**Background**

We assemble toys for a large toy company that reopens our price every year. It wants a remote-control humanoid robot for children of six and up, to stand on the shelf as a character and be played with on indoor hard floors. The customer supplies the 38 kHz infrared handset and the soft darts.

**Goals**

- White figure with light-blue armour and a head that lights up, 330 mm tall.
- It travels at 0.15 m/s or more, turns on the spot and makes a stepping motion, without falling over.
- The right arm rises through 90 degrees under power within 1 s. The left arm is posed by hand and holds a 10 g object.
- The right forearm fires four darts, one per command. A dart is 60 mm long and weighs up to 2 g; its tail is 4.6 mm across with a 2.4 mm bore.
- 20 minutes of play per charge from a 3.7 V rechargeable supply.

**Constraints**

- 100,000 a year. Cost at our gate at most 15 euros, falling 3% a year.
- Mass 800 g at most.
- EN 71-1 and EN 62115 apply. Dart energy is at most 0.08 J, and nails or sticks pushed in must not be fired.
- A child may force either arm at any time, with 20 N at the hand.
- It survives a fall of 0.75 m onto a hard floor.
- It charges from a 5 V micro-USB lead, in rooms at 5 to 40 °C. The battery is reached only with a tool, and the fasteners stay with what they hold.
- We are a plastics moulder with hand assembly benches. We have no two-colour presses and no plastic welding.

## Design

**What the brief asks of the structure**

Three loads matter. The robot's weight is 8.7 N, taking my mass estimate of 0.89 kg. A child's 20 N at the claw, 160 mm from the shoulder axis, makes 3.2 N m. The launcher's springs stay loaded in storage. Height sets the skeleton: hips at 160 mm, ears 135 mm higher, crown 34.8 mm above them.

**Moving without real walking**

1. *Wheels in the feet.* True walking needs a servo at each hip and ankle, which 15 euros won't carry. One motor per foot gives travel, and turning when the two are opposed. Pulsed in turn, they make steps.

2. *Drive.* A 130-size motor gives 0.76 mN m at 6,400 rpm. A crown stage and two spur stages of 10:36 give 3.6³ = 47:1. The 26 mm tyre then runs at 137 rpm, or 0.19 m/s. At 65% efficiency each foot pushes with 0.76 × 47 × 0.65 / 13 = 1.8 N. Ramping 0.89 kg at 1 m/s² takes 0.9 N in all.

3. *Legs as parallelograms.* If the foot were fixed to a leg that swings 10 degrees, one end of its 77 mm wheelbase would lift 13 mm. So the leg shell and a hidden bar, 18 mm apart, keep the sole flat. A rocker makes the legs swing oppositely, and a spring brings them level. There are no hip motors.

4. *Balance.* The tyres run at the toes and plain idlers at the heels. I estimate that the tyres carry 59 to 72% of the weight. A skid 0.6 mm above the floor under each toe catches a forward tilt. The price is that the idlers must skid sideways in a turn.

**Arms that a child will force**

5. *Right shoulder.* The foot's gearbox is used again, with a 10:64 stage after it: 299:1. At 52% efficiency that gives 0.76 × 299 × 0.52 = 0.12 N m. The arm, estimated at 110 g with its centre 75 mm from the axis, needs 0.08 N m, and four darts add 0.01.

6. *Clutch.* Locked gears would put 20 N × 132 mm / 16 mm = 165 N on one pinion tooth. Twelve sprung ridges slip instead: 25 N × 10.6 mm × 1.06 = 0.28 N m, with friction of 0.15. The current limit holds the motor to 0.23 N m, so only a hand makes it slip. Tooth load then peaks at about 20 N, as the ridges climb.

7. *Left shoulder.* The same hub and spring work against a plate with 24 grooves, so the arm clicks every 15 degrees. The arm and its 10 g load need about 0.08 N m.

8. *Stops and necks.* At the ends of travel, lugs on the hub meet blocks in the torso. The upper arm's neck is 18 mm outside and 12.8 mm inside. With 20 N at the claw, 154 mm away, it sees about 20 MPa in bending even if its two halves slide on each other.

**Four shots from one motor**

9. *Cam and strikers.* Four separate latches would need four actuators. One turning cam holds all four strikers, and a 23 degree notch frees each in turn. A 45 degree ramp cocks it again, leaving 11 degrees each side for parking.

10. *Energy.* Each spring pushes with 6.7 N cocked and 3 N after its 5 mm stroke: 4.85 N × 5 mm = 0.024 J.

11. *Torque.* Cocking takes 6.7 N × 5 mm / 0.785 rad = 0.043 N m, and friction of 0.15 under four springs adds about 0.05. Four spur stages, 168:1, give 0.07 N m at 6,400 rpm and up to 0.2 at the current limit, so the motor slows toward the end of each ramp.

12. *Improvised missiles.* A 12 mm post in each barrel enters the dart's hollow tail. It keeps solid objects thicker than about 1.5 mm off the striker. A thinner nail still gets through and can injure a child when fired, and the dart's own 1.1 mm wall rules out a narrower gap. Before release each striker needs a catch that only a dart's tail releases, tried with nails; the model that follows has none yet.

13. *Spring cage.* Muzzle, guide plate and gearbox screw together, so the forearm shell never carries the 27 N of the springs.

**Shells, colours and materials**

14. *Half shells with screws.* Torso, head and arms split front from back, legs and feet left from right. Hubs, gearboxes and launcher are laid in before closing. One-piece bodies would need slides and blind assembly. Without welding, the robot takes 74 self-tapping screws, which costs labour.

15. *ABS, mostly 1.8 mm thick.* It is tough and takes both screws and solvent glue; polypropylene is cheaper but doesn't glue. White and blue can't share a mould here, so the armour plates are separate, on glued or ribbed pegs. The ribbed caps on knees and ankles also hide screws.

16. *Polycarbonate* makes the smoked dome, lens, muzzle and claw, where see-through colour and toughness are both wanted.

17. *Acetal and nylon gears.* In the drive gearboxes every mesh pairs one with the other. Three of the launcher's meshes run acetal on acetal, for short bursts.

18. *Shared tools for the price.* One gearbox serves three places, one wheel four and one compound gear six. Both feet use the same two halves, and all four motors are alike.

**Power and leads**

19. A 600 mAh lithium-polymer cell of 13 g sits behind a screwed cover with captive screws. Its thermistor lets it charge between 3 and 44 °C. Current limits are 0.51 A for each foot and the shoulder and 0.74 A for the launcher. With voice and lamps, everything takes 2.6 A; the cell's protection circuit allows 3 A. The infrared receiver sits on the main board, behind the dark chest lens.

20. Motor leads pass through the hollow hip pins (6.2 mm bore) and right shoulder hub (5.6 mm). The slack that they need at the pivots isn't drawn yet. The two black hoses are decoration and carry nothing.

**Making**

- Shells, plates and gears: injection moulded. Sculpted skins have 1.5 degrees of draft, most ribs and bosses 0.6. Most shells are gated under trim or on hidden faces.
- Shoulder hubs, wrist hub and hip carrier: moulds with slides.
- Stepped axles: cold-headed and knurled. Each knurl is smaller than the bores it passes.
- Springs: coiled, with closed ends.
- Bought: motors, cell, speaker, switches, socket, pins, clips, rubber rings and screws.

**Assembly and service**

1. Build and run the four gearboxes.
2. Close each foot round its gearbox, idler and leg bar.
3. Put spring and rocker on the hip carrier, then close the legs round its pins and the ankles.
4. Build the launcher from the muzzle backward. Close both forearms, then the shoulder armour.
5. Close the head round speaker and lamp board.
6. Lay board, arms with shoulder gearbox, head and legs in the torso front. Plug in the leads and screw on the back.
7. Fit the cell and its cover, then the torso's lens and blue trim.

The cell is changed through its cover. The leads to the back have a turn of slack, so it can be lifted off while still plugged in, once the hoses' glued ends are freed at the waist.

**Check against the brief**

| Target | Verdict |
|---|---|
| 330 mm tall | Met: 329.8 mm |
| 800 g | Missed: about 890 g estimated. The thick arm walls and four metal motors are part of it. Before release, thinner shell walls than the model's must save the 90 g, though not in the upper arms or behind the shoulder stops, which take a child's 20 N. That leaves less strength for the 0.75 m fall |
| 0.15 m/s | Met by calculation: 0.19 m/s |
| Turning, stepping, staying upright | To be tested: steps depend on floor grip |
| Right arm 90° in 1 s | Met by calculation: 0.72 s at 125°/s, with torque to spare at the worst angle |
| Left arm holds 10 g | Arm met by calculation: 0.08 of 0.28 N m, in 15° steps. The thumb's grip, held by a rubber ring, is to be tested |
| Four darts, 0.08 J | Energy met by calculation: 0.024 J at most from each spring. Clean release of the darts is to be tested, and so is one shot per command, for which the cam must stop within its 11° margin |
| No nails or sticks | Missed for thin nails: wire under about 1.5 mm can still pass the post. Thicker ones are to be tested |
| 20 minutes | To be tested. Both feet at their limit with voice and lamps last 26 minutes; everything at its limit lasts 14 |
| 20 N at the hand | To be tested: the necks' 20 MPa is half of ABS's yield of about 40, but leaves out the sharp corner at their flange. That needs a radius, and its stress worked out before release. Each stop block takes about 100 N |
| 0.75 m fall; EN 71-1, EN 62115 | To be tested |
| Battery access | Met by design: two screws hold the cover, and nylon washers keep them on it |
| Charging at 5 to 40 °C | To be tested: in a 40 °C room the cell may warm by only 4 °C before charging pauses |
| Works with the 38 kHz handset | To be tested through the dark lens |
| White and blue, lit head | Colours met. How brightly the lamps show through the smoked dome is to be tested |
| 15 euros | Not costed, and nor is the 3% yearly fall: both must be worked out before release. Served by unpowered hips, shared tools and one motor type; the screw count and the strikers' catches work against it |

The 2 A resettable fuse must also ride through the 2.6 A peaks, which is to be tested.

design.py (build123d, millimetres) builds the pieces and their assembly, and ends with product, the parts list, where each made piece names the folder of its shop programs. Its other words: bodies: what moves as one, the first standing still; joins: how the copies of a body hold; joints: a tree, each at 0 in the pose drawn; stops: copies that meet at the end of a range; loops: pins that close a linkage; couples: gears, screws, belts and cables; followers: pushed along until they touch; rolls: how it runs on the floor; springs: their two ends; cables: drawn only; order: each copy with the way it comes from, and how far; show: about six seconds of the product at work; along: threaded on before the wire is fixed; bends: pressed aside as the other moves; yearly: how many are made in a year; spec: the ratings, loads, sizes and flows of such a product; drives: what moves each axis; tools: tool points with their payload. Part 1 of 4:

FILE: design.py
"""Remote-control toy humanoid. It faces -Y; its left is +X."""

from bisect import bisect
from cmath import phase
from functools import cache
from itertools import accumulate, pairwise
from math import acos, atan2, copysign, cos, degrees, dist, hypot, pi, radians, sin, sqrt, tan

from build123d import *


# ---------------------------------------------------------------- Moulding and fastening
WALL = 1.8
RIB, TALL_RIB = 1.2, 0.9  # at the tip; draft thickens a tall rib on its way to the skin
COVE = WALL / 2  # radius of the inside corners between walls
DRAFT = 0.6  # ribs, bosses and bores
SHELL_DRAFT = 1.5
SHUT_DRAFT = 3  # edges of the windows in a rim, where cavity and core shut on each other
FRONT, BACK = 1, -1  # the two sides of a parting
OUTER, INNER = 1, -1
LEFT, RIGHT = 1, -1
SEAM_DEPTH, SEAM_WIDTH = 0.45, 0.8  # engraved panel lines
TRIM_GAP = 0.1  # under a blue plate
PEG_D, PEG_LENGTH, GLUE_GAP = 3, 4.5, 0.05  # trim that never comes off is solvent-glued on these
PEG_SLOT = 0.4  # one hole of a plate is round; the others are this much longer toward it
CRUSH, CRUSH_RIB_D = 0.2, 1  # caps that do come off hold by ribs, this much oversize
STEM_D = 6.6  # holes in the seams, for the stems of ears and side discs
SCREW = dict(d=2.6, length=8, head=4.9, pilot=2.1, clear=2.8, boss=5.4, well=5.6, floor=3)  # shells
SMALL_SCREW = dict(d=2.2, length=6.5, head=4.2, pilot=1.75, clear=2.4, boss=4.6, well=4.7, floor=2.4)  # gearboxes, boards, claw
PC_PILOT = 0.85  # of the screw, so that polycarbonate bosses don't crack
SPIGOT, LEAD_IN = 1, 0.4  # a screw boss enters the other half by this, and has this chamfer
# A screw stands at (x, y). With a third size its bosses meet that far off the parting, so that its pilot can be cored down to the wall.

# ---------------------------------------------------------------- Skeleton
HIP_Z = 160
SHOULDER_Y, EAR_Y = 100, 135  # above the hips
LEG_X, FOOT_X = 47, 53
HIP = (14, 0)  # behind the torso's seam
ANKLE = (HIP[0], -124)  # plumb under the hip, so that both feet stay on the floor in a stride
LEG_SWING = 10
ARMOUR_X = 53
SHOULDER_POSE, SHOULDER_SWING = 15, 90
ARM_SLANT = 27  # the upper arm leaves the armour this far below level
ARM_ROOT = (27, -13)
UPPER_ARM = {LEFT: 23, RIGHT: 16}
ELBOW_WALL, FOREARM_END_WALL = 2.6, 3  # these take a hand's leverage when the arm is forced against its stop
ELBOW_BEND = {LEFT: 55, RIGHT: 51}
ARM_SWIVEL = {LEFT: 23, RIGHT: 40}
WRIST_SWING, THUMB_SWING = 90, 30

# ---------------------------------------------------------------- Head (origin between the ears)
CHIN_Y = -22.9
NECK = (11, 9)  # half width and half depth
NECK_FLANGE = (-27.1, -25.3)
HEAD_SCREWS = ((-21, -14, 3), (21, -14, 3), (0, 26, 3))
JAW_PEGS = ((-12, -15.5), (12, -15.5))
JAW_STUD = ((30, -8), 2.6, 18.4)  # place, diameter, height
EAR_X, EAR_D, EAR_THICK, EAR_CAP_D, EAR_TAIL = 33.4, 22, 4, 16, 16.5
EAR_CAP_HOLLOW = 2.2
GRILLE_Z, SPEAKER_D, SPEAKER_HIGH = -29.8, 27, 5
LAMP_BOARD, LAMP_SCREWS, BOARD_THICK, BOARD_CORNER = (41.6, 13), ((-18, 0), (18, 0)), 1.6, 3.5
FOAM, FOAM_FITTED = 2, 1.4  # pads on speaker and cell
LAMP_BOARD_Z = GRILLE_Z + WALL + SPEAKER_HIGH + FOAM_FITTED

# ---------------------------------------------------------------- Torso (origin between the hips)
DECK_Y = 111.8
LENS_AT, LENS_D, LENS_RING_D, LENS_SEAT_Z = (0, 81), 18, 27, 33.8
CHEST_PEGS = ((-20, 80), (20, 80), (0, 63))
BELT_PEGS = ((0, 0), (0, -7))
TORSO_SCREWS = tuple((way * x, *rest) for x, *rest in ((9, 100, 8), (39, 113), (37.5, 68, 3), (29, 26.5)) for way in (-1, 1))
CHEST_LINE, WAIST_LINES = ((0, 101.5), (11, 100.7), (23, 98.5), (31, 105.5), (37.5, 113)), (31, 35.5, 40.5)
MAIN_BOARD, MAIN_BOARD_AT, MAIN_BOARD_Z = (60, 33), (0, 75.5), 21.6
BOARD_SCREWS = ((-26.5, 13), (26.5, 13), (-26.5, -12.5), (26.5, -12.5))  # from the board's middle
SH, PICO, PH, XH = 1, 1.25, 2, 2.5  # pitches of JST SH, Molex PicoBlade, JST PH and XH; the first two pass the bores of hub and hips
PLUGS = {"right foot": ((11.3, -14), 0, 2, PICO), "left foot": ((17.7, -14), 0, 2, PICO), "shoulder": ((2, -14), 0, 2, PICO),
         "launcher": ((-26, -4.5), 90, 2, PICO), "shots": ((-26, 4), 90, 2, SH), "charge": ((26, -5), 90, 2, PH), "switch": ((26, 4), 90, 2, XH),
         "cell": ((16.8, 12.5), 0, 3, XH), "head": ((4.6, 13), 0, 4, PH)}  # middle, turn, ways and pitch of the sockets behind the main board
LAMP_PADS = ((9.4, -3.6), (13, -3.6))
PACK_Z, BAY_Z, BAY_AT, BAY = -36.5, -25.2, (0, 74.6), (40.6, 33.6)  # battery bay in the back
COVER, COVER_THICK, COVER_SCREWS = (59, 37.6), 1.6, ((-26, BAY_AT[1]), (26, BAY_AT[1]))
KEEPER = (1.8, 4, 0.5)  # bore, diameter and thickness of the washers that keep the cover's screws captive
CELL, CELL_AT = (33, 25.5, 8.2), (3.3, 78.4)  # 802530 pouch cell with its protection board; its leads leave toward -X
CELL_PLUG, CELL_PLUG_AT = (18, 4.6, 8.2), (-2, 61.1)  # lies in the bay, under the cell
LEAD_SLOT, LEAD_SLOT_AT = (10.6, 6.2), (14.4, 61.1)  # passes a JST XH housing of three ways, 9.8 x 5.7
SWITCH_AT, SWITCH_PITCH, SWITCH_THROW = (-10.5, 50.5), 15, 3
CHARGE_AT, CHARGE_PITCH = (10.5, 50.5), 15
PANEL_Z = PACK_Z + 7.2  # switch and socket are screwed on here
HOSE_D, HOSE_ROOT, HOSE_SLANT = 3, (32, 48), 43

# ---------------------------------------------------------------- Shoulder hub, clutch and detent (from the middle of the torso)
HUB_SHAFT_D, HUB_BORE, HUB_END, HUB_BEARING_X = 10, 5.6, 23, 25
HUB_CLIP_X, HUB_FLANGE, HUB_FLANGE_D, HUB_JOURNAL_D = 32.1, (47.8, 50.3), 26, 16
HUB_HEAD, HUB_SQUARE = (55.2, 57.6), 20
HUB_THRUST_X = HUB_CLIP_X - 1.3  # a rib 0.3 behind the clip keeps the hub from being pushed in
HUB_LUG, HUB_TURN = (17.2, 3), SHOULDER_SWING / 2  # reach and half width of two opposite lugs, which stand upright at half swing
CLICKS, CLICK_WIDE, CLICK_HIGH, CLUTCH_WEB, CLUTCH_RIM = 12, 2.6, 0.9, 2.4, 4
DETENT_GROOVES = 2 * CLICKS  # the left arm clicks every 15 degrees, and so also at both stops
CLUTCH_SPRING = dict(wire=1.3, outer=15.8, active_coils=3, free_length=21.5, fitted_length=round(HUB_FLANGE[0] - CLUTCH_WEB - HUB_CLIP_X, 2))
ARMOUR_SCREWS = ((21, 25, 9), (7.6, -21, 9))
ARM_NECK_D, ARM_FLANGE_D, ARM_FLANGE, ARM_KEY = 18, 24, (-7.7, -4.7), 9.2  # along the upper arm, from its root
STUDS = (((19.5, 4.5), 11, 40), ((15.5, -9.5), 8.5, 38.6), ((12.5, -21.5), 6, 32.6))  # place, diameter, height

# ---------------------------------------------------------------- Gears and gearboxes
MODULE, PINION, WHEEL, SHOULDER_WHEEL, SHIFT, BACKLASH = 0.5, 10, 36, 64, 0.3, 0.05
STAGE = WHEEL / PINION
CENTRES = MODULE * (PINION + WHEEL) / 2
SHOULDER_CENTRES = MODULE * (PINION + SHOULDER_WHEEL) / 2
PIN_D, PIN_LENGTH, AXLE_D, AXLE_LENGTH, PINION_AXLE_LENGTH, AXLE_HEAD = 2, 16, 3, 31.4, 26.4, (5.4, 0.9)
LID_PIN_ROOM = 0.12  # gear pins are pressed into the case, which places them; the lid only backs them up
AXLE_STEPS = ((3.9, 4.9), (3.5, 19))  # diameter and end of an axle's two journals: each knurl, 0.25 proud, is smaller than the bores that it passes
GATE_SUNK = 0.5  # a gate's vestige stands no higher
GATE_DIMPLE = (6.7, 2, GATE_SUNK)  # a gear's gate is sunk: distance from the axis, diameter, depth
PINION_LENGTH, WHEEL_FACE, COMPOUND_HIGH, OUTPUT_FACE = 4.8, 2, 5.8, 3
CROWN_RING, CROWN_Z, CROWN_TOP = (8.9, 10), -5, 1
MOTOR_D, MOTOR_FLATS, MOTOR_LENGTH, MOTOR_SHAFT, MOTOR_BOSS_D, MOTOR_HOLES, MOTOR_TAGS = 20.4, 15.4, 25.1, 11.8, 6.15, 12.4, (7.6, 1.7)  # 130-size motor
CASE_ROOM, CASE_WALL, CASE_HALF = 7.8, 1.5, 11.9  # half height of the room in the drive gearbox, its wall, and its half width
MOTOR_X = -2 * CENTRES - 7.6 - MOTOR_SHAFT
CASE_NOSE, CASE_TAIL = MOTOR_X - MOTOR_LENGTH - 0.2 - CASE_WALL, 11.3
CASE_SCREWS, CASE_EARS = ((-36.6, -7), (-36.6, 7)), ((-4, 15), (-63, 15))
COMPOUND_Z, OUTPUT_Z = -1.5, 1.3
SHOULDER_BOX_X, SHOULDER_BOX_RIBS, SHOULDER_BOX_FORK = -12, (26, 41), 68  # ribs in both halves hold its motor end, and a fork in the back its axle end
SHOULDER_PINION_X, SHOULDER_PINION_HUB = (21.7, 42.6, 47), 6  # start, teeth, end

# ---------------------------------------------------------------- Legs (origin at hip height, on the torso's seam) and feet (origin on the floor)
HIP_PIN_D, HIP_BORE, BAR_PIN_D, BAR_OFFSET, ROCKER_OFFSET = 13, 6.2, 7.5, 18, 27  # offsets: ahead of the hip
BAR_TOP, ROCKER_Z = (HIP[0] - BAR_OFFSET, 0), ROCKER_OFFSET - HIP[0]
HIP_SHOULDER, HIP_SLOT_X, HIP_PIN_END, BAR_PIN_END = 25.4, 41, 55, 45.8  # from the middle of the pelvis
HIP_BEARINGS = {INNER: -9, OUTER: 1}  # where the journals in the two halves of the thigh end
ROCKER_REACH, ROCKER_BALL, ROCKER_THICK, ROCKER_PIN_D = 29.5, 7, 4, 8.4
CARRIER_HALF, CARRIER_WALL, CARRIER_END, CARRIER_TAIL = 7.5, 2.4, 22.4, -16  # the tray in the pelvis that carries both legs
CARRIER_FACE, ROCKER_SEAT = ROCKER_Z - ROCKER_THICK / 2 - 0.2, ROCKER_Z + ROCKER_THICK / 2 + 0.2
ROCKER_SCREW, CARRIER_SCREWS = ((0, 0, ROCKER_SEAT),), ((-6, 0), (6, 0))  # to the torso's front and back
CENTRING_X, CENTRING_SPRING = 15, dict(wire=0.65, outer=5, active_coils=7, free_length=12.2, fitted_length=10)
BAR_WEB, BAR_WIDE, BAR_WASHER = (-5, -1.4), 7, (3.2, 9, 0.8)
THIGH_PLATE_X, THIGH_PEGS, THIGH_SEAT = 2, (-2, -29), (15.6, -0.185)  # seat: height at the hip, and slope
THIGH_SCREWS = ((4.5, -12), (10, -21))  # under the plate, behind the bar
SHIN_BAND = ((-30, -101), (-16, -101), (-11, -96.5), (0, -94.5), (38, -102), (70, -102), (70, -88), (0, -80), (-30, -83))
KNEE_AT, KNEE_SEAT, KNEE_TAIL = (9, -51), {OUTER: 22, INNER: -23.6}, 215
ANKLE_SEAT, ANKLE_CAP_AT, ANKLE_CAP_TURN = {OUTER: 36.7, INNER: -24.2}, (22, ANKLE[1]), -28
ANKLE_TUBE_D, CAP_PEG_LENGTH = 9, 5
FOOT_ANKLE = (ANKLE[0], HIP_Z + ANKLE[1])
FOOT_SCREWS = ((-51, 11, -4), (35, 53), (47, 33, -4))
TYRE_D, HUB_D, TYRE_WIDE, DRIVE_Y, IDLER_Y = 26, 20, 7, -33, 44  # the tyres run ahead, under the weight
TOE_SKID = (-55, -51.5, 0.6)  # from, to, and height over the floor
TYRE_TIGHT = 0.6  # stretched 3 % onto its wheel
FOOT_BOX_Z, FOOT_BOX_TILT = 13.4, -5.5

# ---------------------------------------------------------------- Forearms (origin at the elbow, X toward the hand)
FOREARM_R, DISC_X = 28.3, 48
ARM_SCREWS = {LEFT: ((-13.5, -1), (22, -17), (69, 17.5), (69, -17.5))}
ARM_SCREWS[RIGHT] = (*ARM_SCREWS[LEFT], (86.6, 15.5), (86.6, -15.5))
ELBOW_SEAM_X = 17.5
PANEL_PEGS = ((31, -10), (31, 10), (73, 0))
SIGHT_PEGS = ((39, 0), (60, 0))
SIGHT_Z, SIGHT_D, SIGHT_X = 32.7, 11, (74.1, 91)
WRIST_X, WRIST_COLLAR_X, WRIST_COLLAR_END, WRIST_COLLAR_D = 81, 80.9, 89.6, 57
WRIST_JOURNAL_D, WRIST_FLANGE, WRIST_FLANGE_D, WRIST_LUG = 17, (74.9, 77.3), 26, (17, 3)
WRIST_COLLAR_TIGHT = 0.06  # it is also trapped between forearm and claw
WRIST_HEAD, WRIST_SQUARE, WRIST_NECK = (91.5, 93.9), 11.5, 8
CLAW_HALF, THUMB_HALF, THUMB_AT, THUMB_AIM, THUMB_ROOT = 9, 4, (96, -14), -8, 3.6
THUMB_PIN_D, THUMB_RING_ROOM = 3, 0.75  # a squeezed O-ring on the pin keeps the thumb where it is set
CLAW_SCREWS = ((110.5, 11), (99.5, 9.5))
NOSE_D, NOSE_X, COLLAR_D = 37, (91.5, 105.5), 44

# ---------------------------------------------------------------- Launcher (along the right forearm)
BARRELS, BARREL_R, BARREL_D, BARREL_BORE, MUZZLE_D, MUZZLE_END = 4, 10, 7.6, 4.9, 29, 119.5
BARREL_FLOOR, CHANNEL_X, MUZZLE_FLANGE = 86, 78.5, (101.4, 103.4)
DART_D, DART_BORE, DART_GRIP, BARREL_POST = 4.6, 2.4, 2.4, 12  # the toy's darts have a hollow tail: ribs grip it, and a post enters it
DRUM_X, DRUM_R, DRUM_FLAT, DRUM_CORNER, DRUM_FLOOR = 30.1, 23, 18.5, 4, 1.6  # round gearbox
DRUM_GEARS = ((-60, 2.6), (0, 5.8), (60, 9))  # angle, and height over the floor
DRUM_OUTPUT_Z, DRUM_SCREWS = 12, ((17, 115), (17, 245))
CAM_GEAR_POSTS, CAM_GEAR_ROOM = ((5, 135), (5, 225)), 19.5  # it stands on these, and the lid's bosses keep outside this diameter
GUIDE_X, CAM_X, CAM_RING, CAM_SLEEVE_D, CAM_SQUARE, CAM_PIN_D = (55, 58), (49.3, 78.5, 85.6), (6, 8.65), 9.4, 6.4, 3
CAM_JOURNAL_D, CAM_DRIVE = 4.8, (3.6, 7)  # the cam gear's square end and its length
PILLARS, PILLAR_END, LID_POSTS = ((12.8, 0), (12.8, 180)), 89, ((19.4, 100), (19.4, 280))  # tie muzzle and gearbox to the guide plate
STROKE, CAM_GAP, CAM_RAMP, STRIKER_BAR, STRIKER_BACK = 5, 23, 45, 2.4, 2.3
STRIKER_BLADE = (DART_BORE / 2, 2.1, 1.6)  # from, to and width: it strikes only the rim of the dart's tail
STRIKER_SPRING = dict(wire=0.55, outer=5.4, active_coils=11, free_length=22, fitted_length=13)  # 6.7 N cocked, 3 N let go

# ---------------------------------------------------------------- Modelling tools
# Every half shell is drawn with its parting on XY, and is pulled along Z.


def level(y, x0, x1, front, back, n=2.5, peak=0.5):
    """A section across Y. n: 2 is an ellipse, 4 nearly square, a pair if its two ends differ; peak: where it is highest."""
    return slanted((x0, y), (x1, y), front, back, n, peak)


def plumb(x, y0, y1, front, back, n=2.5, peak=0.5):
    """A section across X."""
    return slanted((x, y1), (x, y0), front, back, n, peak)


def slanted(a, b, front, back, n=2.5, peak=0.5):
    """A section on the chord from a to b, which rises by front on the +Z side and by back on the other."""
    return (*a, *b, front, back, *(n if isinstance(n, tuple) else (n, n)), peak)


def chord(row):
    """A section's ends, the direction between them, and the direction in which the loft runs on."""
    a, b = complex(*row[:2]), complex(*row[2:4])
    return a, b, (b - a) / abs(b - a), (b - a) / abs(b - a) * 1j


def moved_in(row, at_a, at_b, front, back, along=0.0):
    a, b, across, on = chord(row)
    a, b = a + across * at_a + on * along, b - across * at_b + on * along
    return (a.real, a.imag, b.real, b.imag, row[4] - front, row[5] - back, *row[6:])


def rounded_end(row, depth, kind):
    """Sections that close an end over depth: a "dome", or a flat with an "edge" of that radius."""
    a, b, _, _ = chord(row)
    sizes = (abs(b - a) * row[8], abs(b - a) * (1 - row[8]), row[4], row[5]) if kind == "dome" else (abs(depth),) * 4
    return [moved_in(row, *(s * (1 - f) for s in sizes), depth * (1 - sqrt(1 - f * f))) for f in (0.16, 0.3, 0.45, 0.6, 0.75, 0.87, 0.95, 1)]


def spaced(rows, step):
    """Sections at even steps, on curves that pass through the given ones and never overshoot them."""
    gaps = [max(dist(a[:2], b[:2]), dist(a[2:4], b[2:4]), hypot(dist(a[:4], b[:4]) / 2, max(abs(a[4] - b[4]), abs(a[5] - b[5]))))
            for a, b in pairwise(rows)]
    rates = [[(v - u) / h for u, v in zip(a, b)] for (a, b), h in zip(pairwise(rows), gaps)]
    slopes = [rates[0], *([2 * p * q / (p + q) if p * q > 0 else 0 for p, q in zip(a, b)] for a, b in pairwise(rates)), rates[-1]]
    run, count, out = [0, *accumulate(gaps)], max(round(sum(gaps) / step), 8), []
    for i in range(count + 1):
        k = min(bisect(run, run[-1] * i / count) - 1, len(gaps) - 1)
        t, h = (run[-1] * i / count - run[k]) / gaps[k], gaps[k]
        out.append(tuple((1 + 2 * t) * (1 - t) ** 2 * a + t * (1 - t) ** 2 * h * p + t * t * (3 - 2 * t) * b + t * t * (t - 1) * h * q
                         for a, b, p, q in zip(rows[k], rows[k + 1], slopes[k], slopes[k + 1])))
    return out


def offset_rows(rows, wall, ends):
    """The sections of the surface that lies one wall inside, or outside if wall is negative."""
    out, way, chords = [], copysign(1, wall), [chord(r) for r in rows]
    crowns = [a + (b - a) * r[8] for (a, b, _, _), r in zip(chords, rows)]
    for k, (row, (a, b, across, _)) in enumerate(zip(rows, chords)):
        if any(end != "open" and abs(((crowns[k] - tip) / chords[i][2]).imag) < wall for end, tip, i in zip(ends, (crowns[0], crowns[-1]), (0, -1))):
            continue
        near = range(max(k - 200, 0), min(k + 200, len(rows)))
        rails = ([(chords[j][0] - a) / across for j in near], [(b - chords[j][1]) / across for j in near],
                 *([complex(row[i] - rows[j][i], ((crowns[j] - crowns[k]) / across).imag) for j in near] for i in (4, 5)))
        out.append(moved_in(row, *(way * max(way * p.real + sqrt(wall ** 2 - p.imag ** 2) for p in rail if abs(p.imag) < abs(wall))
                                   for rail in rails)))
    out = [r for r in out if min(r[4], r[5], dist(r[:2], r[2:4]) / 2) > 1.5]
    return [moved_in(out[0], 0, 0, 0, 0, -1)] * (ends[0] == "open") + out + [moved_in(out[-1], 0, 0, 0, 0, 1)] * (ends[1] == "open")


def arch(row, side, lean, tilt):
    """Half of a section. Its flanks lean in by lean and its plane by tilt, for draft."""
    a, b, across, on = chord(row)
    high, width, fine = row[4 if side > 0 else 5], abs(b - a), []
    for k in range(401):
        turn, end = k * pi / 400, k > 200
        rise = abs(sin(turn)) ** (2 / row[6 + end]) if 0 < k < 400 else 0
        half = width * (1 - row[8] if end else row[8])
        spot = a + across * (width * row[8] - (half - min(lean * high, half / 2) * rise) * copysign(abs(cos(turn)) ** (2 / row[6 + end]),
                cos(turn))) + on * tilt * high * rise
        fine.append((spot.real, spot.imag, side * high * rise))
    run, count = [0, *accumulate(dist(p, q) for p, q in pairwise(fine))], 16
    marks = [(bisect(run, s := run[-1] * k / count) - 1, s) for k in range(1, count)]
    points = [fine[0], *(tuple(u + (v - u) * (s - run[i]) / (run[i + 1] - run[i]) for u, v in zip(fine[i], fine[i + 1])) for i, s in marks), fine[-1]]
    ways = [(across * lean + on * tilt * way, side * way) for way in (1, -1)]
    return Edge.make_spline(points, [Vector(w.real, w.imag, z).normalized() * (run[-1] / count) for w, z in ways], parameters=list(range(count + 1)),
                            scale=False)


@cache
def body(rows, side, wall=0.0, ends=(None, None), step=4.0):
    """The half of a sculpted body on one side of the parting; with wall, the room inside it. An end is square (None), "open", or (depth, kind)."""
    first, last = (rounded_end(r, way * e[0], e[1]) if isinstance(e, tuple) else [r] for r, e, way in zip((rows[0], rows[-1]), ends, (1, -1)))
    rows = spaced([*first, *rows[1:-1], *last[::-1]], 0.1 if wall else 0.5)
    rows = spaced(offset_rows(rows, wall, ends) if wall else rows, step)
    slope, arches = tan(radians(SHELL_DRAFT)), []
    for k, row in enumerate(rows):
        before, after = rows[max(k - 1, 0)], rows[min(k + 1, len(rows) - 1)]
        steep = max(abs(run := (complex(*after[i:i + 2]) - complex(*before[i:i + 2])) / chord(row)[2]) / max(abs(run.imag), 1e-6) for i in (0, 2))
        arches.append(arch(row, side, slope * min(steep, 3), slope * (1 - 2 * k / (len(rows) - 1)) * 0.6))
    face = Shell.make_loft([Wire([a]) for a in arches]).face()
    rails, tips = ([e for e in face.edges() if (abs((e @ 0.5).Z) < 1e-3) == flat] for flat in (True, False))
    chords = [Edge.make_line(e @ 0, e @ 1) for e in tips]
    solid = Solid(Shell([face, Face(Wire(rails + chords)), *(Face(Wire([e, c])) for e, c in zip(tips, chords))]))
    return solid if solid.volume > 0 else Solid(solid.wrapped.Reversed())


def coved(room):
    """The room in a sculpted body, with its square ends rounded into its skin."""
    ends = [face for face in room.faces().filter_by(GeomType.PLANE) if abs(face.normal_at().Z) < 0.5]
    return room.fillet(COVE, [edge for face in ends for edge in face.edges() if abs((edge @ 0.5).Z) > 1])


def blended(solid, *spots, radius=COVE):
    """A solid with the edges rounded that pass nearest to these spots."""
    return solid.fillet(radius, [min(solid.edges(), key=lambda edge: edge.distance_to(spot)) for spot in spots])


def rooted(room, standing, radius=COVE / 2):
    """A room less the ribs and bosses that stand in it, each with a radius round its root."""
    for solid in standing:
        left = max(room.cut(solid).solids(), key=lambda part: part.bounding_box(optimal=False).diagonal)
        room = left.fillet(radius, [edge for edge in new_edges(room, solid, combined=left) if abs((edge @ 0.5).Z) > 0.01])
    return room


def outline(points, z=0.0, inset=0.0, least=0.15):
    """A closed outline through corners (x, y) or (x, y, radius), drawn in by inset; no radius shrinks under least."""
    spots = [complex(*p[:2]) for p in points]
    hand = copysign(1, sum((a.conjugate() * b).imag for a, b in zip(spots, spots[1:] + spots[:1])))
    corners = []
    for k, here in enumerate(spots):
        come, go = here - spots[k - 1], spots[(k + 1) % len(spots)] - here
        come, go = come / abs(come), go / abs(go)
        turn = phase(go / come)
        here += (come + go) * 1j * hand * inset / (1 + cos(turn))
        radius = max(points[k][2] - inset * hand * copysign(1, turn), least) if len(points[k]) > 2 else 0
        back = radius * abs(tan(turn / 2))
        corners.append((here - come * back, here + (go - come) / abs(go - come) * radius * (1 / cos(turn / 2) - 1),
                        here + go * back) if radius else (here,))
    corners = [[Vector(p.real, p.imag, z) for p in corner] for corner in corners]
    edges = [[Edge.make_three_point_arc(*a)] if len(a) > 1 else [] for a in corners]
    return Wire([e for arc, a, b in zip(edges, corners, corners[1:] + corners[:1]) for e in (*arc, Edge.make_line(a[-1], b[0]))])


def prism(points, z0, z1, draft=DRAFT, inset=0.0):
    """An outline extruded from z0 to z1, shrinking by draft on its way."""
    return Solid.make_loft([outline(points, z0, inset), outline(points, z1, inset + abs(z1 - z0) * tan(radians(draft)))], ruled=True)


def tub(points, z0, z1, draft, inset, radius):
    """A prism whose far edges and upright corners are rounded."""
    corners = [(*p[:2], p[2] if len(p) > 2 else radius) for p in points]
    solid = Solid.make_loft([outline(corners, z, inset + abs(z - z0) * tan(radians(draft)), radius + 0.1) for z in (z0, z1)], ruled=True)
    return solid.fillet(radius, solid.edges().filter_by_position(Axis.Z, z1 - 0.01, z1 + 0.01))


def post(at, d, z0, z1, draft=DRAFT):
    """A round post or pin of diameter d at z0, shrinking by draft toward z1."""
    plane, length = Plane((*at, z0), x_dir=(0.6, 0.8, 0), z_dir=(0, 0, z1 - z0)), abs(z1 - z0)
    return Solid.make_cone(d / 2, d / 2 - length * tan(radians(draft)), length, plane) if draft else Solid.make_cylinder(d / 2, length, plane)


def rib(a, b, tip, root, thick=RIB):
    """A straight rib from a to b, which thickens from its tip to its root."""
    a, b = complex(*a), complex(*b)
    side = (b - a) / abs(b - a) * 0.5j * thick
    return prism([(p.real, p.imag) for p in (a - side, b - side, b + side, a + side)], tip, root, -DRAFT)


def turned(profile):
    """A profile of (z, radius) or (z, radius, corner radius), turned about Z."""
    return Solid.revolve(Face(Plane(origin=(0, 0, 0), x_dir=(0, 0, 1), z_dir=(0.8, -0.6, 0)) * outline(profile)), 360, Axis.Z)


def barrel(profile, side=0, wall=0.0):
    """A profile of (x, radius) turned about X: all round, or the half on one side of the parting; with wall, the room inside it."""
    face = Face(outline([p if p[1] else (p[0], -wall) for p in profile], 0, wall))
    return Solid.revolve(face, 180 if side else 360, Axis((0, 0, 0), (side or 1, 0, 0)))


def rod(start, angle, d, length):
    """A round bar that lies in the parting."""
    return Solid.make_cylinder(d / 2, length, Plane((*start, 0), x_dir=(0, 0, 1), z_dir=(*polar(1, angle), 0)))


def along_x(points, x0, x1):
    """An outline of (y, z), extruded along X."""
    return Solid.extrude(Face(Plane.YZ.offset(x0) * outline(points)), (x1 - x0, 0, 0))


def slab(z0, z1, reach=200):
    """All that lies between two heights."""
    return Solid.make_box(2 * reach, 2 * reach, abs(z1 - z0), Plane((-reach, -reach, min(z0, z1))))


def box_corners(x0, x1, y0, y1, radius=0):
    return [(x, y, radius) if radius else (x, y) for x, y in ((x0, y0), (x1, y0), (x1, y1), (x0, y1))]


def both_sides(points):
    """An outline that is symmetric about Y, from the corners of its +X half."""
    return [*points, *((-p[0], *p[1:]) for p in points[::-1] if p[0])]


def polar(radius, angle, about=(0, 0)):
    return about[0] + radius * cos(radians(angle)), about[1] + radius * sin(radians(angle))


def box_about(at, wide, high, radius=0):
    return box_corners(at[0] - wide / 2, at[0] + wide / 2, at[1] - high / 2, at[1] + high / 2, radius)


def height(solid, at):
    """How far a half body rises from the parting at a place."""
    return max((point.Z for point, _ in solid.find_intersection_points(Axis((*at, 0), (0, 0, 1)))), key=abs)


def notch(points, side, depth):
    """A notch that is open toward the parting."""
    return prism(points, -0.5 * side, depth * side)


def window(points, side, depth):
    """A notch through the skin: it has this outline at its far end, and widens toward the parting."""
    return prism(points, depth * side, -0.5 * side, -SHUT_DRAFT)


def seam_lines(lines, inside, z0, z1):
    """Engraved panel lines along strips (a, b), down to the surface inside."""
    return [cut for a, b in lines for cut in (rib(a, b, z0, z1, SEAM_WIDTH - 0.3) - inside).solids()]


def outward(side):
    """Turns over what is drawn for the left, or for the +Z side."""
    return Rot(90 - 90 * side, 0, 0)


def pilot_bosses(spots, side, size=SCREW, length=45):
    radius = size["boss"] / 2
    boss = turned([(-SPIGOT, 0), (-SPIGOT, radius - LEAD_IN), (LEAD_IN - SPIGOT, radius), (length, radius + taper(length + SPIGOT - LEAD_IN) / 2), (length, 0)])
    return [Pos(*at) * outward(side) * boss for at in spots]


def spigots(spots, side, size=SCREW):
    """The tips of the pilot bosses that stand out of their half."""
    return pilot_bosses([at for at in spots if len(at) == 2], side, size, 0)


def pilot_holes(spots, side, depths, size=SCREW, in_pc=False):
    return [post(at[:2], PC_PILOT * size["d"] if in_pc else size["pilot"], Pos(*at).position.Z - SPIGOT * side, abs(depth) * side)
            for at, depth in zip(spots, depths)]


def to_wall(room, spots):
    """How deep holes go that leave only the wall under them."""
    return [abs(height(room, at[:2])) - 0.4 for at in spots]


def well_bosses(spots, side, size=SCREW, draft=DRAFT):
    return [Pos(*at) * post((0, 0), size["well"] + 2.6, -0.5 * side, 55 * side, -draft) for at in spots]


def well_ends(spots, draft=DRAFT):
    """The ends of the well bosses that stand out of their half."""
    return [post(at[:2], SCREW["well"] + 2.6 + tan(radians(draft)), at[2], 0, -draft) for at in spots if len(at) == 3]


def wells(spots, side, size=SCREW):
    """For each screw: the seat of the other half's spigot, the clearance hole, and the well that takes head and driver."""
    return [Pos(*at) * tool for at in spots for tool in (post((0, 0), size["boss"] + 0.2, -0.5 * side, SPIGOT * side),
                                                         post((0, 0), size["clear"], SPIGOT * side, size["floor"] * side, 0),
                                                         post((0, 0), size["well"], size["floor"] * side, 60 * side, -DRAFT))]


def peg_bosses(spots, skin):
    return [post(at, PEG_D + 2.6, height(skin, at) - PEG_LENGTH - 1.8, 50, -DRAFT) for at in spots]


def peg_holes(spots, skin):
    """The first hole places the plate; the others are slots that point at it."""
    (first, *others), depth = spots, PEG_LENGTH + 0.4
    holes = [socket(first, PEG_D, height(skin, first), depth)]
    for at in others:
        floor = Plane((*at, height(skin, at) - depth), x_dir=(at[0] - first[0], at[1] - first[1], 0), z_dir=(0, 0, 1))
        with BuildPart() as slot:
            with BuildSketch(floor):
                SlotCenterToCenter(PEG_SLOT, PEG_D - taper(depth))
            extrude(amount=depth + 6, taper=-DRAFT)
        holes.append(slot.part)
    return holes


def pegs(spots, skin, top=1.2):
    """Pegs under a plate that lies on skin."""
    return [Pos(*at, height(skin, at)) * peg(PEG_D - GLUE_GAP, PEG_LENGTH, top=top) for at in spots]


def taper(length):
    """What draft takes off a diameter over a length."""
    return 2 * length * tan(radians(DRAFT))


def peg(d, length, bore=0, top=0.0):
    """A peg that hangs by length below z = 0, where it has diameter d, and goes on by top; its tip has a lead-in."""
    tip, root = (d - taper(length - 0.4)) / 2, (d + taper(top)) / 2
    return turned([(-length, bore / 2), (-length, tip - 0.3), (0.4 - length, tip), (top, root), (top, max(bore - taper(length + top), 0) / 2)])


def ribbed_peg(d, length, bore=0, top=0.0):
    """A peg that is a little under a hole of diameter d, and grips it with six crush ribs."""
    ribs = [Pos(*polar((d + CRUSH - CRUSH_RIB_D) / 2, angle)) * peg(CRUSH_RIB_D, length - 0.5, top=top) for angle in range(30, 360, 60)]
    return peg(d - GLUE_GAP, length, bore, top).fuse(*ribs)


def socket(at, d, mouth, depth, side=FRONT):
    """The hole for a peg: it has diameter d at its mouth, and opens toward side."""
    return post(at, d - taper(depth), mouth - side * depth, mouth + side * 6, -DRAFT)


# ---------------------------------------------------------------- Skin: the sections of each sculpted body
HELMET = (level(CHIN_Y, -28.5, 28.5, 28.5, 27, 2.2), level(-12, -32, 32, 32, 31, 2.2), level(0, -33, 33, 34, 33, 2.2),
          level(12, -32.5, 32.5, 32.5, 32, 2.2),
          level(22, -29, 29, 28, 28, 2.3), level(29, -23, 23, 21.5, 21.5, 2.4), level(33, -15, 15, 13.5, 13.5, 2.3), level(34.8, -4, 4, 4, 4, 2.1))
YOKE_HALF = ((52.5, 72.5, 127, 27.5, 27.5, 2.2, 0.5), (45, 68, 124.5, 29, 29, 2.3, 0.52), (36, 58, 118, 31, 31, (2.5, 2.6), 0.54),
             (27, 50, 110.5, 32.5, 33, (2.9, 2.8), 0.55),
             (14, 45, 109, 34, 34, (3.3, 3), 0.55))
YOKE = (*(plumb(-x, *rest) for x, *rest in YOKE_HALF), plumb(0, 43, 109, 34.5, 34.5, (3.4, 3), 0.55), *(plumb(*row) for row in YOKE_HALF[::-1]))
COLLAR = (level(94, -40, 40, 29.5, 28, 2.8), level(103, -37, 37, 28.5, 27, 2.6), level(DECK_Y, -32, 32, 27, 25.5, 2.3))
ABDOMEN = (level(20.3, -38.5, 38.5, 29.5, 29, 2.6), level(27, -36.5, 36.5, 29.5, 28, 2.6), level(31.5, -32.5, 32.5, 27.5, 26.5, 2.6),
           level(38, -30.5, 30.5, 26.5, 26, 2.6),
           level(46, -34.5, 34.5, 26.5, 26, 2.6), level(58, -42, 42, 26, 26, 2.5), level(70, -46.5, 46.5, 24, 24, 2.4),
           level(84, -47, 47, 20, 20, 2.4))
PELVIS = (level(-14.5, -25, 25, 22, 22, 3.2), level(0, -25.3, 25.3, 24.5, 25, 3.2), level(14, -25.5, 25.5, 25.5, 25.5, 3),
          level(27, -25.5, 25.5, 22, 22, 2.8))
KEEL = (level(-15.5, -10.5, 10.5, 24.5, 9, 6), level(-4, -12, 12, 27.3, 9, 6), level(7, -14, 14, 28.5, 9, 6), level(18, -21, 21, 31, 9, 5),
        level(27, -17, 17, 31.6, 9, 5.5),
        level(38, -15, 15, 29.3, 9, 6), level(50, -16, 16, 30, 9, 6), level(66, -17, 17, 30.5, 9, 6))
ARMOUR = (slanted((0, 28), (0, -28), 27, 27, 2.1), slanted((4, 33.5), (1.5, -33), 33, 33, 2.1), slanted((12, 38), (4, -36), 37.5, 37.5, 2.1),
          slanted((22, 38.5), (7.5, -36.5), 38.5, 38.5, 2.1), slanted((31.5, 35), (10.5, -35.5), 37, 37, 2.1),
          slanted((37, 28.5), (12.5, -33), 33.5, 33.5, 2.1))
ARMOUR_LOBE = (slanted((29, 27.5), (8, -24), 28, 28, 2.1), slanted((39.5, 25.5), (13.5, -26.5), 29.5, 29.5, 2.1),
               slanted((42, 22), (17, -27), 27, 27, 2.1))
THIGH = (level(-56, -22, 25, 21.5, 23, 3), level(-42, -24, 26, 21.7, 23.4, 3), level(-27, -23.5, 25, 20.3, 23.4, 3.1),
         level(-21, -23, 24.5, 19.2, 23, 3.2),
         level(-16, -22.5, 24, 18.3, 20.7, 3.5), level(0, -21.5, 22.5, 15.3, 20.7, 3.8), level(15.5, -20.5, 22, 13.2, 20.7, 3.8))
SHIN = (level(-141, -12, 57, 36.5, 24, 3.5), level(-118, -12.5, 57, 36.5, 24, 3.5), level(-102, -13, 54, 35, 23, 3.3),
        level(-87, -14, 44, 28.5, 21, 3),
        level(-74, -17, 33, 21.5, 20.5, 3), level(-62, -19.5, 25.5, 19.5, 20.7, 3), level(-47, -14, 17, 14, 15.5, 3))
SKIRT = ((-25, -105.7), (-6.4, -110, 11), (5, -118.5, 5), (7.4, -138.2, 12), (36.6, -138.2, 12), (39, -118.5, 5), (48.4, -113, 11), (70, -107.5),
         (70, -150), (-25, -150))  # what is open below the shin
SHOE = (plumb(-58, 2, 13, 9, 9, (2.1, 3), 0.7), plumb(-56, 2, 23, 18, 18, (2.1, 3.4), 0.74), plumb(-51, 2, 31, 26, 26, (2.1, 3.6), 0.76),
        plumb(-42, 2, 37.5, 33.5, 33.5, (2.1, 3.8), 0.76),
        plumb(-30, 2, 42, 38, 38, (2.2, 3.8), 0.76), plumb(-17, 2, 44, 38.5, 38.5, (2.3, 3.8), 0.76), plumb(-5, 2, 38, 37.5, 37.5, (2.3, 3.8), 0.76),
        plumb(4, 2, 22, 37.5, 37.5, (2.3, 3.6), 0.72),
        plumb(12, 2, 13, 38.5, 38.5, (2.6, 3.5), 0.65), plumb(38, 2, 12.5, 40, 40, (2.6, 3.5), 0.65), plumb(53, 2, 12.5, 36, 36, (2.6, 3.5), 0.65),
        plumb(62, 2, 12.5, 24, 24, (2.6, 3.5), 0.65))
INSTEP = (plumb(-24, -14, 36, 25, 25, (3, 4), 0.45), plumb(-12, -14, 46, 26.3, 26.3, (3, 4), 0.45), plumb(-3, -14, 55, 26.5, 26.5, (2.6, 4), 0.46),
          plumb(10, -14, 63, 26.5, 26.5, (2.6, 4), 0.5),
          plumb(22, -14, 65, 26.5, 26.5, (2.6, 4), 0.5), plumb(38, -14, 62, 26.5, 26.5, (2.6, 4), 0.52),
          plumb(49, -14, 50, 26.3, 26.3, (2.5, 4), 0.52), plumb(54, -14, 40, 24, 24, (2.5, 4), 0.52),
          plumb(56.5, -14, 30, 18, 18, (2.5, 4), 0.52))
SIGHT = (plumb(33, -10, 10, 13.5, 9, 3), plumb(39, -13, 13, 17, 9, 3), plumb(56, -14, 14, 18.3, 9, 3), plumb(70, -12.5, 12.5, 18.5, 9, 3),
         plumb(78, -10.5, 10.5, 18.5, 9, 3))
SIGHT_BASE = 22  # height of its sections' chords
FOREARM = {LEFT: ((7.5, 0), (8.5, 13), (12, 24, 9), (DISC_X, 30.1, 175), (WRIST_X - 1.6, 26, 3), (WRIST_X + 0.5, 0)),
           RIGHT: ((7.5, 0), (8.5, 13), (12, 24, 9), (DISC_X, 30.1, 175), (83.2, 25.5, 2), (84.6, 22.3), (NOSE_X[0] - 0.3, 21.8),
                   (NOSE_X[0], NOSE_D / 2), (NOSE_X[1] - 0.2, NOSE_D / 2, 0.8), (NOSE_X[1] + 0.6, 0))}
CHEST_WINGS = both_sides([(0, 57), (4.5, 57, 3), (8.5, 63, 2), (9.5, 67.3, 0.5), (18.5, 61.3, 1.5), (23.7, 65, 1), (20.5, 72, 3), (24.5, 81, 6),
                          (35.5, 89.5, 2), (34.8, 96.8, 1.5), (14, 83.5), (0, 83.5)][1:-1])
JAW_LINE = both_sides([(38, -22.4), (38, -4), (20.3, -4.6), (7.3, -9.8), (6.5, -1, 3)])
FOREARM_PANEL = both_sides([(21, 24.5, 1), (18, 39.5, 1), (12, 42.5, 1), (7.8, 51, 3), (7.8, 69.5, 3), (15, 77, 0.8)])
CLAW_LINE = ((WRIST_COLLAR_END + 0.05, -18.5), (WRIST_COLLAR_END + 0.05, 17), (112, 19, 3), (119, 16, 3), (131, 11, 8), (138.5, 0.5, 8),
             (140, -12, 2), (132.7, -14, 2), (132, -4.5, 2), (128.3, -1.5, 2),
             (124.5, 4.5, 3), (118, 5.5, 3), (109.5, 0, 8), (102, -7.5, 1), (101.5, -18.5, 4.5))
THUMB_LINE = ((8, -3.6), (14, -4.8, 3), (20.5, -3.5, 2), (29.5, 3.8, 1), (28.3, 8.3, 1), (20.5, 10.7, 1), (14, 4.2, 1), (8, 3.6))  # from its pin, along its root
THUMB_HEEL = ((2.45, THUMB_ROOT, 0.5), (-1.1, 8.6, 0.6), (-2.3, 7.8, 0.6))  # lands on the inside of the palm when the thumb is wide open

# ---------------------------------------------------------------- Head


def ear_openings():
    return [rod((way * 26, 0), 90 - 90 * way, STEM_D, 12) for way in (-1, 1)]


def neck_opening(side):
    return window(box_corners(WALL + 0.3 - NECK[0], NECK[0] - WALL - 0.3, NECK_FLANGE[0] - 2, CHIN_Y + 3.6), side, NECK[1] - WALL)


def helmet_half(side, inside):
    """Half of the dome, with its panel lines, ear seats and neck; inside: what stands in it."""
    with BuildPart() as room:
        add(coved(body(HELMET, side, WALL)))
        add([*inside, *(rib((way * 30.5, -5), (way * 30.5, 5), -0.5 * side, 20 * side, 2.4) for way in (-1, 1))], mode=Mode.SUBTRACT)
    with BuildPart() as half:
        add(body(HELMET, side))
        crest = [((way * 19, 24), (way * 19, 36)) for way in (-1, 1)]
        add(seam_lines(crest, body(HELMET, side, SEAM_DEPTH), -0.5 * side, 40 * side), mode=Mode.SUBTRACT)
        if side == FRONT:
            add(seam_lines([((-18, 26.5), (18, 26.5))], body(HELMET, side, SEAM_DEPTH), 8, 40), mode=Mode.SUBTRACT)
        add([barrel([(way * 30.5, 0), (way * 30.5, 9.6), (way * (EAR_X - 0.3), 9.6), (way * EAR_X, 0)], side) for way in (-1, 1)])
        add(prism(box_corners(-NECK[0], NECK[0], NECK_FLANGE[0] + 0.4, CHIN_Y + 1), 0, NECK[1] * side))
        add(prism(box_corners(-NECK[0] - 3, NECK[0] + 3, *NECK_FLANGE), 0, (NECK[1] + 3) * side))
        add(room.part, mode=Mode.SUBTRACT)
        add([neck_opening(side), *ear_openings()], mode=Mode.SUBTRACT)
    return half.part


def make_visor():
    skin, room = body(HELMET, FRONT), body(HELMET, FRONT, WALL)
    with BuildPart() as visor:
        add(helmet_half(FRONT, [*pilot_bosses(HEAD_SCREWS, FRONT), *peg_bosses(JAW_PEGS, skin)]))
        add([*pilot_holes(HEAD_SCREWS, FRONT, to_wall(room, HEAD_SCREWS), in_pc=True), *peg_holes(JAW_PEGS, skin)],
            mode=Mode.SUBTRACT)
    return visor.part


def make_helmet_back():
    floor = GRILLE_Z + WALL
    ring = post((0, 0), SPEAKER_D + 2.7, floor + 2, -40, -DRAFT) - post((0, 0), SPEAKER_D + 0.3, floor + 2, floor)
    posts = [post(at, SMALL_SCREW["boss"], LAMP_BOARD_Z, -40, -DRAFT) for at in LAMP_SCREWS]
    with BuildPart() as back:
        add(helmet_half(BACK, [*well_bosses(HEAD_SCREWS, BACK), slab(floor, -40), ring, *posts]))
        add(well_ends(HEAD_SCREWS))
        add([slab(GRILLE_Z, -40), *wells(HEAD_SCREWS, BACK),
             *(post(at, PC_PILOT * SMALL_SCREW["d"], LAMP_BOARD_Z, floor + 0.8) for at in LAMP_SCREWS)], mode=Mode.SUBTRACT)
        with BuildSketch(Plane.XY.offset(floor)):  # speaker grille
            Circle(1.1)
            for radius, count in ((4.6, 6), (9.2, 12)):
                with PolarLocations(radius, count):
                    Circle(1.1)
        extrude(amount=-WALL, mode=Mode.SUBTRACT)
    return back.part


def make_jaw_guard():
    nose = prism(box_corners(-6.3, 6.3, -22.1, -1.5, 2.5), 25, 40, 1) & body(HELMET, FRONT, -3.2)
    (x, y), d, top = JAW_STUD
    with BuildPart() as jaw:
        add(prism(JAW_LINE, 11.6, 40))
        add(body(HELMET, FRONT, -2), mode=Mode.INTERSECT)
        add(seam_lines([((way * 19.5, -24), (way * 20.3, -2)) for way in (-1, 1)], body(HELMET, FRONT, SEAM_DEPTH - 2), 12, 40), mode=Mode.SUBTRACT)
        add([nose, *(Pos(way * x, y) * turned([(13, 0), (13, d / 2 + 0.1), (top, d / 2, d / 3), (top, 0)]) for way in (-1, 1))])
        add(body(HELMET, FRONT, -TRIM_GAP), mode=Mode.SUBTRACT)
        add(pegs(JAW_PEGS, body(HELMET, FRONT)))
    return jaw.part


def make_ear_ring():
    with BuildPart() as ring:
        add(turned([(0, 0), (0, EAR_D / 2), (EAR_THICK, EAR_D / 2 - 0.2, 1), (EAR_THICK, EAR_CAP_D / 2), (1.6, EAR_CAP_D / 2), (1.6, 0)]))
        add([peg(STEM_D - 2 * GLUE_GAP, 4.6), prism(both_sides([(1.8, -EAR_TAIL, 1.5), (4, -9.5)]), 0, 1.6, 3)])
        add(post((0, 0), 3.2, 1.6, -3), mode=Mode.SUBTRACT)
    return ring.part


def make_ear_cap():
    radius = EAR_CAP_D / 2 - 0.03
    with BuildPart() as cap:
        add(turned([(0, radius - 1.4), (0, radius - 0.3), (0.4, radius), (2.6, radius), (4, 6.2, 2), (4.2, 4.6), (3.6, 4.4), (3.6, 3.4),
                    (4.4, 3, 0.5), (4.6, 0), (EAR_CAP_HOLLOW, 0), (2.1, radius - 1.6)]))
    return cap.part


# ---------------------------------------------------------------- Torso
ROUNDED = (2, "edge")
TORSO_BODIES = ((YOKE, (ROUNDED, ROUNDED), 4), (ABDOMEN, (ROUNDED, None), 3), (PELVIS, ((4, "edge"), None), 4), (COLLAR, (None, None), 4))
PACK = both_sides([(23, 44, 4), (32, 58, 4), (32, 95.2, 4)])
PINION_Y = SHOULDER_Y - SHOULDER_CENTRES


def torso_skin(side, wall=0.0):
    first, *others = (body(rows, side, wall, ends, step) for rows, ends, step in TORSO_BODIES)
    return first.fuse(*others)


def torso_room(side):
    first, *others = (coved(body(rows, side, WALL, ends, step)) for rows, ends, step in TORSO_BODIES)
    return first.fuse(*others).solid()


def keel(wall=0.0):
    """The raised strip from the breastbone to the crotch."""
    return body(KEEL, FRONT, wall, ((4, "edge"), None))


def hose_place(hand):
    return Pos(hand * HOSE_ROOT[0], HOSE_ROOT[1]) * Rot(0, 0, -90 + hand * (90 - HOSE_SLANT))


def carrier_side(front, play=0.0):
    """The hip carrier as seen from the side, in (y, z): it is round behind the hip pins."""
    half, back = CARRIER_HALF + play, 0.2 - HIP[0] - CARRIER_HALF - 2 * play
    return [(half - taper(front) / 2, front), (half, 0), (half - taper(-back) / 2, back, half - 0.5)]


def torso_openings(side):
    """Notches in the rim: neck, shoulders, hose sockets and hips."""
    (front, _, back), lean = carrier_side(CARRIER_FACE, 0.05), tan(radians(SHUT_DRAFT))
    half, grip, end = (*front, ROCKER_SEAT + 0.6) if side == FRONT else (back[0], -HIP[0], back[1])  # the window grips the carrier at this height
    hips = both_sides([(half + (abs(grip) + 0.5) * lean, -0.5 * side), (half - abs(end - grip) * lean, end, *([] if side == FRONT else [back[2] - 0.3]))])
    behind_tray = prism(box_about((0, 0), 2 * CARRIER_END - 1, 20), CARRIER_TAIL - 0.2, -30, -SHUT_DRAFT)
    tools = [window(box_corners(-NECK[0] - 0.05, NECK[0] + 0.05, DECK_Y - 4.5, DECK_Y + 3), side, NECK[1] + 0.15)]
    for hand in (LEFT, RIGHT):
        tools += [rod((hand * 50, SHOULDER_Y), 90 - 90 * hand, HUB_JOURNAL_D + 0.3, 5), hose_place(hand) * rod((1.5, 0), 0, HOSE_D, 10),
                  along_x(hips, hand * (CARRIER_END - 2.8), hand * (HIP_SHOULDER + 2)) - behind_tray]
    return tools


def shoulder_stop(hand, side, way):
    """A block on the torso's side wall, on which one of the hub's lugs lands flat"""
    face = Plane((0, SHOULDER_Y, 0), z_dir=(0, -way * sin(radians(HUB_TURN)), side * cos(radians(HUB_TURN)))).offset(HUB_LUG[1] + 0.02)
    x = hand * (HUB_FLANGE[0] + 2)
    return rib((x, SHOULDER_Y + way * 8.2), (x, SHOULDER_Y + way * 10), 10 * side, 40 * side, 3.2).split(face)

def torso_bulkheads(side):
    """The ribs that carry the shoulder hubs, the pinion and the gearbox"""
    rim, root, foot = -0.5 * side, 40 * side, SHOULDER_Y - 6.4
    ribs = [rib((-38, PINION_Y - 7), (-38, PINION_Y + 7), rim, root),
            *(rib((start, y), (3, y), rim, root, TALL_RIB) for start, y in zip((-25, -33), SHOULDER_BOX_RIBS)),
            rib((-8, PINION_Y + CASE_NOSE - 0.65), (-3, PINION_Y + CASE_NOSE - 0.65), 2 * side, root, TALL_RIB)]
    for hand in (LEFT, RIGHT):
        ribs.append(rib((hand * HUB_BEARING_X, foot), (hand * HUB_BEARING_X, 112), rim, root, TALL_RIB if side == FRONT else RIB))
        if side == BACK:
            x = hand * (HUB_THRUST_X - RIB / 2 - 0.1)
            ribs.append(rib((x, foot), (x, 115), rim, root))
    return ribs


def torso_ribs(side):
    """The stops of the shoulder hubs, and the rest of the gearbox's cradle"""
    root = 40 * side
    ribs = [rib((-8, PINION_Y + CASE_TAIL + 0.65), (-3, PINION_Y + CASE_TAIL + 0.65), 2 * side, root, TALL_RIB)]
    ribs += [shoulder_stop(hand, side, way) for hand in (LEFT, RIGHT) for way in (-1, 1)]
    ribs.append(rib((HUB_FLANGE[0] - 4.5, 82), (HUB_FLANGE[0] - 0.5, 82), 3.1 * side, root))  # keys the detent plate
    if side == BACK:  # keeps the shoulder pinion in its gear, and off the hub's lug
        ribs.append(rib((SHOULDER_BOX_X - 12.5, SHOULDER_BOX_FORK), (SHOULDER_BOX_X + 12.5, SHOULDER_BOX_FORK), -2, root, TALL_RIB))
    return ribs


def torso_seats(side):
    """Half bores in the ribs, and the gearbox's place in its cradle"""
    wide = CASE_ROOM + CASE_WALL + 0.2
    return [*(rod((hand * 22, SHOULDER_Y), 90 - 90 * hand, HUB_SHAFT_D - 0.2, 6) for hand in (LEFT, RIGHT)),
            *(rod((hand * 28, SHOULDER_Y), 90 - 90 * hand, HUB_SHAFT_D + 0.2, 4) for hand in (LEFT, RIGHT) if side == BACK),
            rod((-41, PINION_Y), 0, SHOULDER_PINION_HUB + 0.1, 6),
            notch(box_corners(SHOULDER_BOX_X - wide, SHOULDER_BOX_X + wide, SHOULDER_BOX_RIBS[0] - 2, SHOULDER_BOX_FORK + 2), side,
                  CASE_HALF + 0.05)]


def hose_sockets(side):
    return [hose_place(hand) * barrel([(0.5, 0), (0.5, 3.8), (6.5, 3.7), (6.8, 2.9), (9, 2.8), (9.2, 0)], side) for hand in (LEFT, RIGHT)]


def board_screws():
    return [(MAIN_BOARD_AT[0] + x, MAIN_BOARD_AT[1] + y) for x, y in BOARD_SCREWS]


def chest_lines():
    """The upper edge of the breastplate, and the creases from there to the shoulders."""
    return seam_lines(pairwise(both_sides(CHEST_LINE[::-1])), torso_skin(FRONT, SEAM_DEPTH), 12, 40)


def waist_lines(side):
    return seam_lines([((-40, y), (40, y)) for y in WAIST_LINES], body(ABDOMEN, side, SEAM_DEPTH, (ROUNDED, None), 3), -0.5 * side, 35 * side)


def make_torso_front():
    yoke, hollow = body(YOKE, FRONT, 0, (ROUNDED, ROUNDED)), torso_room(FRONT)
    in_keel = keel(WALL).split(Plane.XY.offset(16)).split(Plane((0, -10, 16), z_dir=(0, 1, -0.05)))
    posts = [post(at, SMALL_SCREW["boss"], MAIN_BOARD_Z, 40, -DRAFT) for at in board_screws()]
    with BuildPart() as room:
        add(rooted(hollow.fuse(in_keel), [*torso_bulkheads(FRONT), *posts]))
        add([*torso_ribs(FRONT), *pilot_bosses(TORSO_SCREWS + ROCKER_SCREW, FRONT), *peg_bosses(CHEST_PEGS, yoke), *peg_bosses(BELT_PEGS[1:], keel()),
             post(LENS_AT, LENS_D + 5, LENS_SEAT_Z - WALL - 0.2, 40, -DRAFT),
             *(rib(polar(7, angle), polar(-7, angle), ROCKER_SEAT + 0.1, 40, TALL_RIB) for angle in (0, 90)),  # keep the rocker on its pin
             *(rib((x, y - 5.5), (x, y - 1.5), -0.5, 40, 3) for x, y, *_ in TORSO_SCREWS if y < 30)], mode=Mode.SUBTRACT)
    with BuildPart() as front:
        add(blended(torso_skin(FRONT).solid(), (0, 53, 30), *((way * x, y, z) for x, y, z in ((35, 60, 18), (24.5, 20.5, 10), (30, 112, 5)) for way in (-1, 1))))
        add([*chest_lines(), *waist_lines(FRONT)], mode=Mode.SUBTRACT)
        add(keel())
        add([*hose_sockets(FRONT), post(LENS_AT, LENS_D + 4, 30, LENS_SEAT_Z)])
        add(prism([(0, 17.5, 1.5), (10, 28, 2), (8.5, 34, 2), (-8.5, 34, 2), (-10, 28, 2)], 28.5, 32.6, 8))  # belt shield
        add(room.part, mode=Mode.SUBTRACT)
        add(spigots(TORSO_SCREWS, FRONT))
        add([*torso_openings(FRONT), *torso_seats(FRONT)], mode=Mode.SUBTRACT)
        add([*pilot_holes(TORSO_SCREWS, FRONT, to_wall(hollow, TORSO_SCREWS)), *pilot_holes(ROCKER_SCREW, FRONT, [ROCKER_SEAT + 6.2]),
             *peg_holes(CHEST_PEGS, yoke), *peg_holes(BELT_PEGS, keel()),
             *(post(at, SMALL_SCREW["pilot"], MAIN_BOARD_Z, max(depth, MAIN_BOARD_Z + 5.5), 0)
               for at, depth in zip(board_screws(), to_wall(hollow, board_screws()))),
             post(LENS_AT, LENS_D + 3.6, LENS_SEAT_Z, 40, -DRAFT), post(LENS_AT, 12, 30, LENS_SEAT_Z, 0)], mode=Mode.SUBTRACT)
    return front.part


def panel_screws():
    return [(at[0] + way * pitch / 2, at[1]) for at, pitch in ((SWITCH_AT, SWITCH_PITCH), (CHARGE_AT, CHARGE_PITCH)) for way in (-1, 1)]
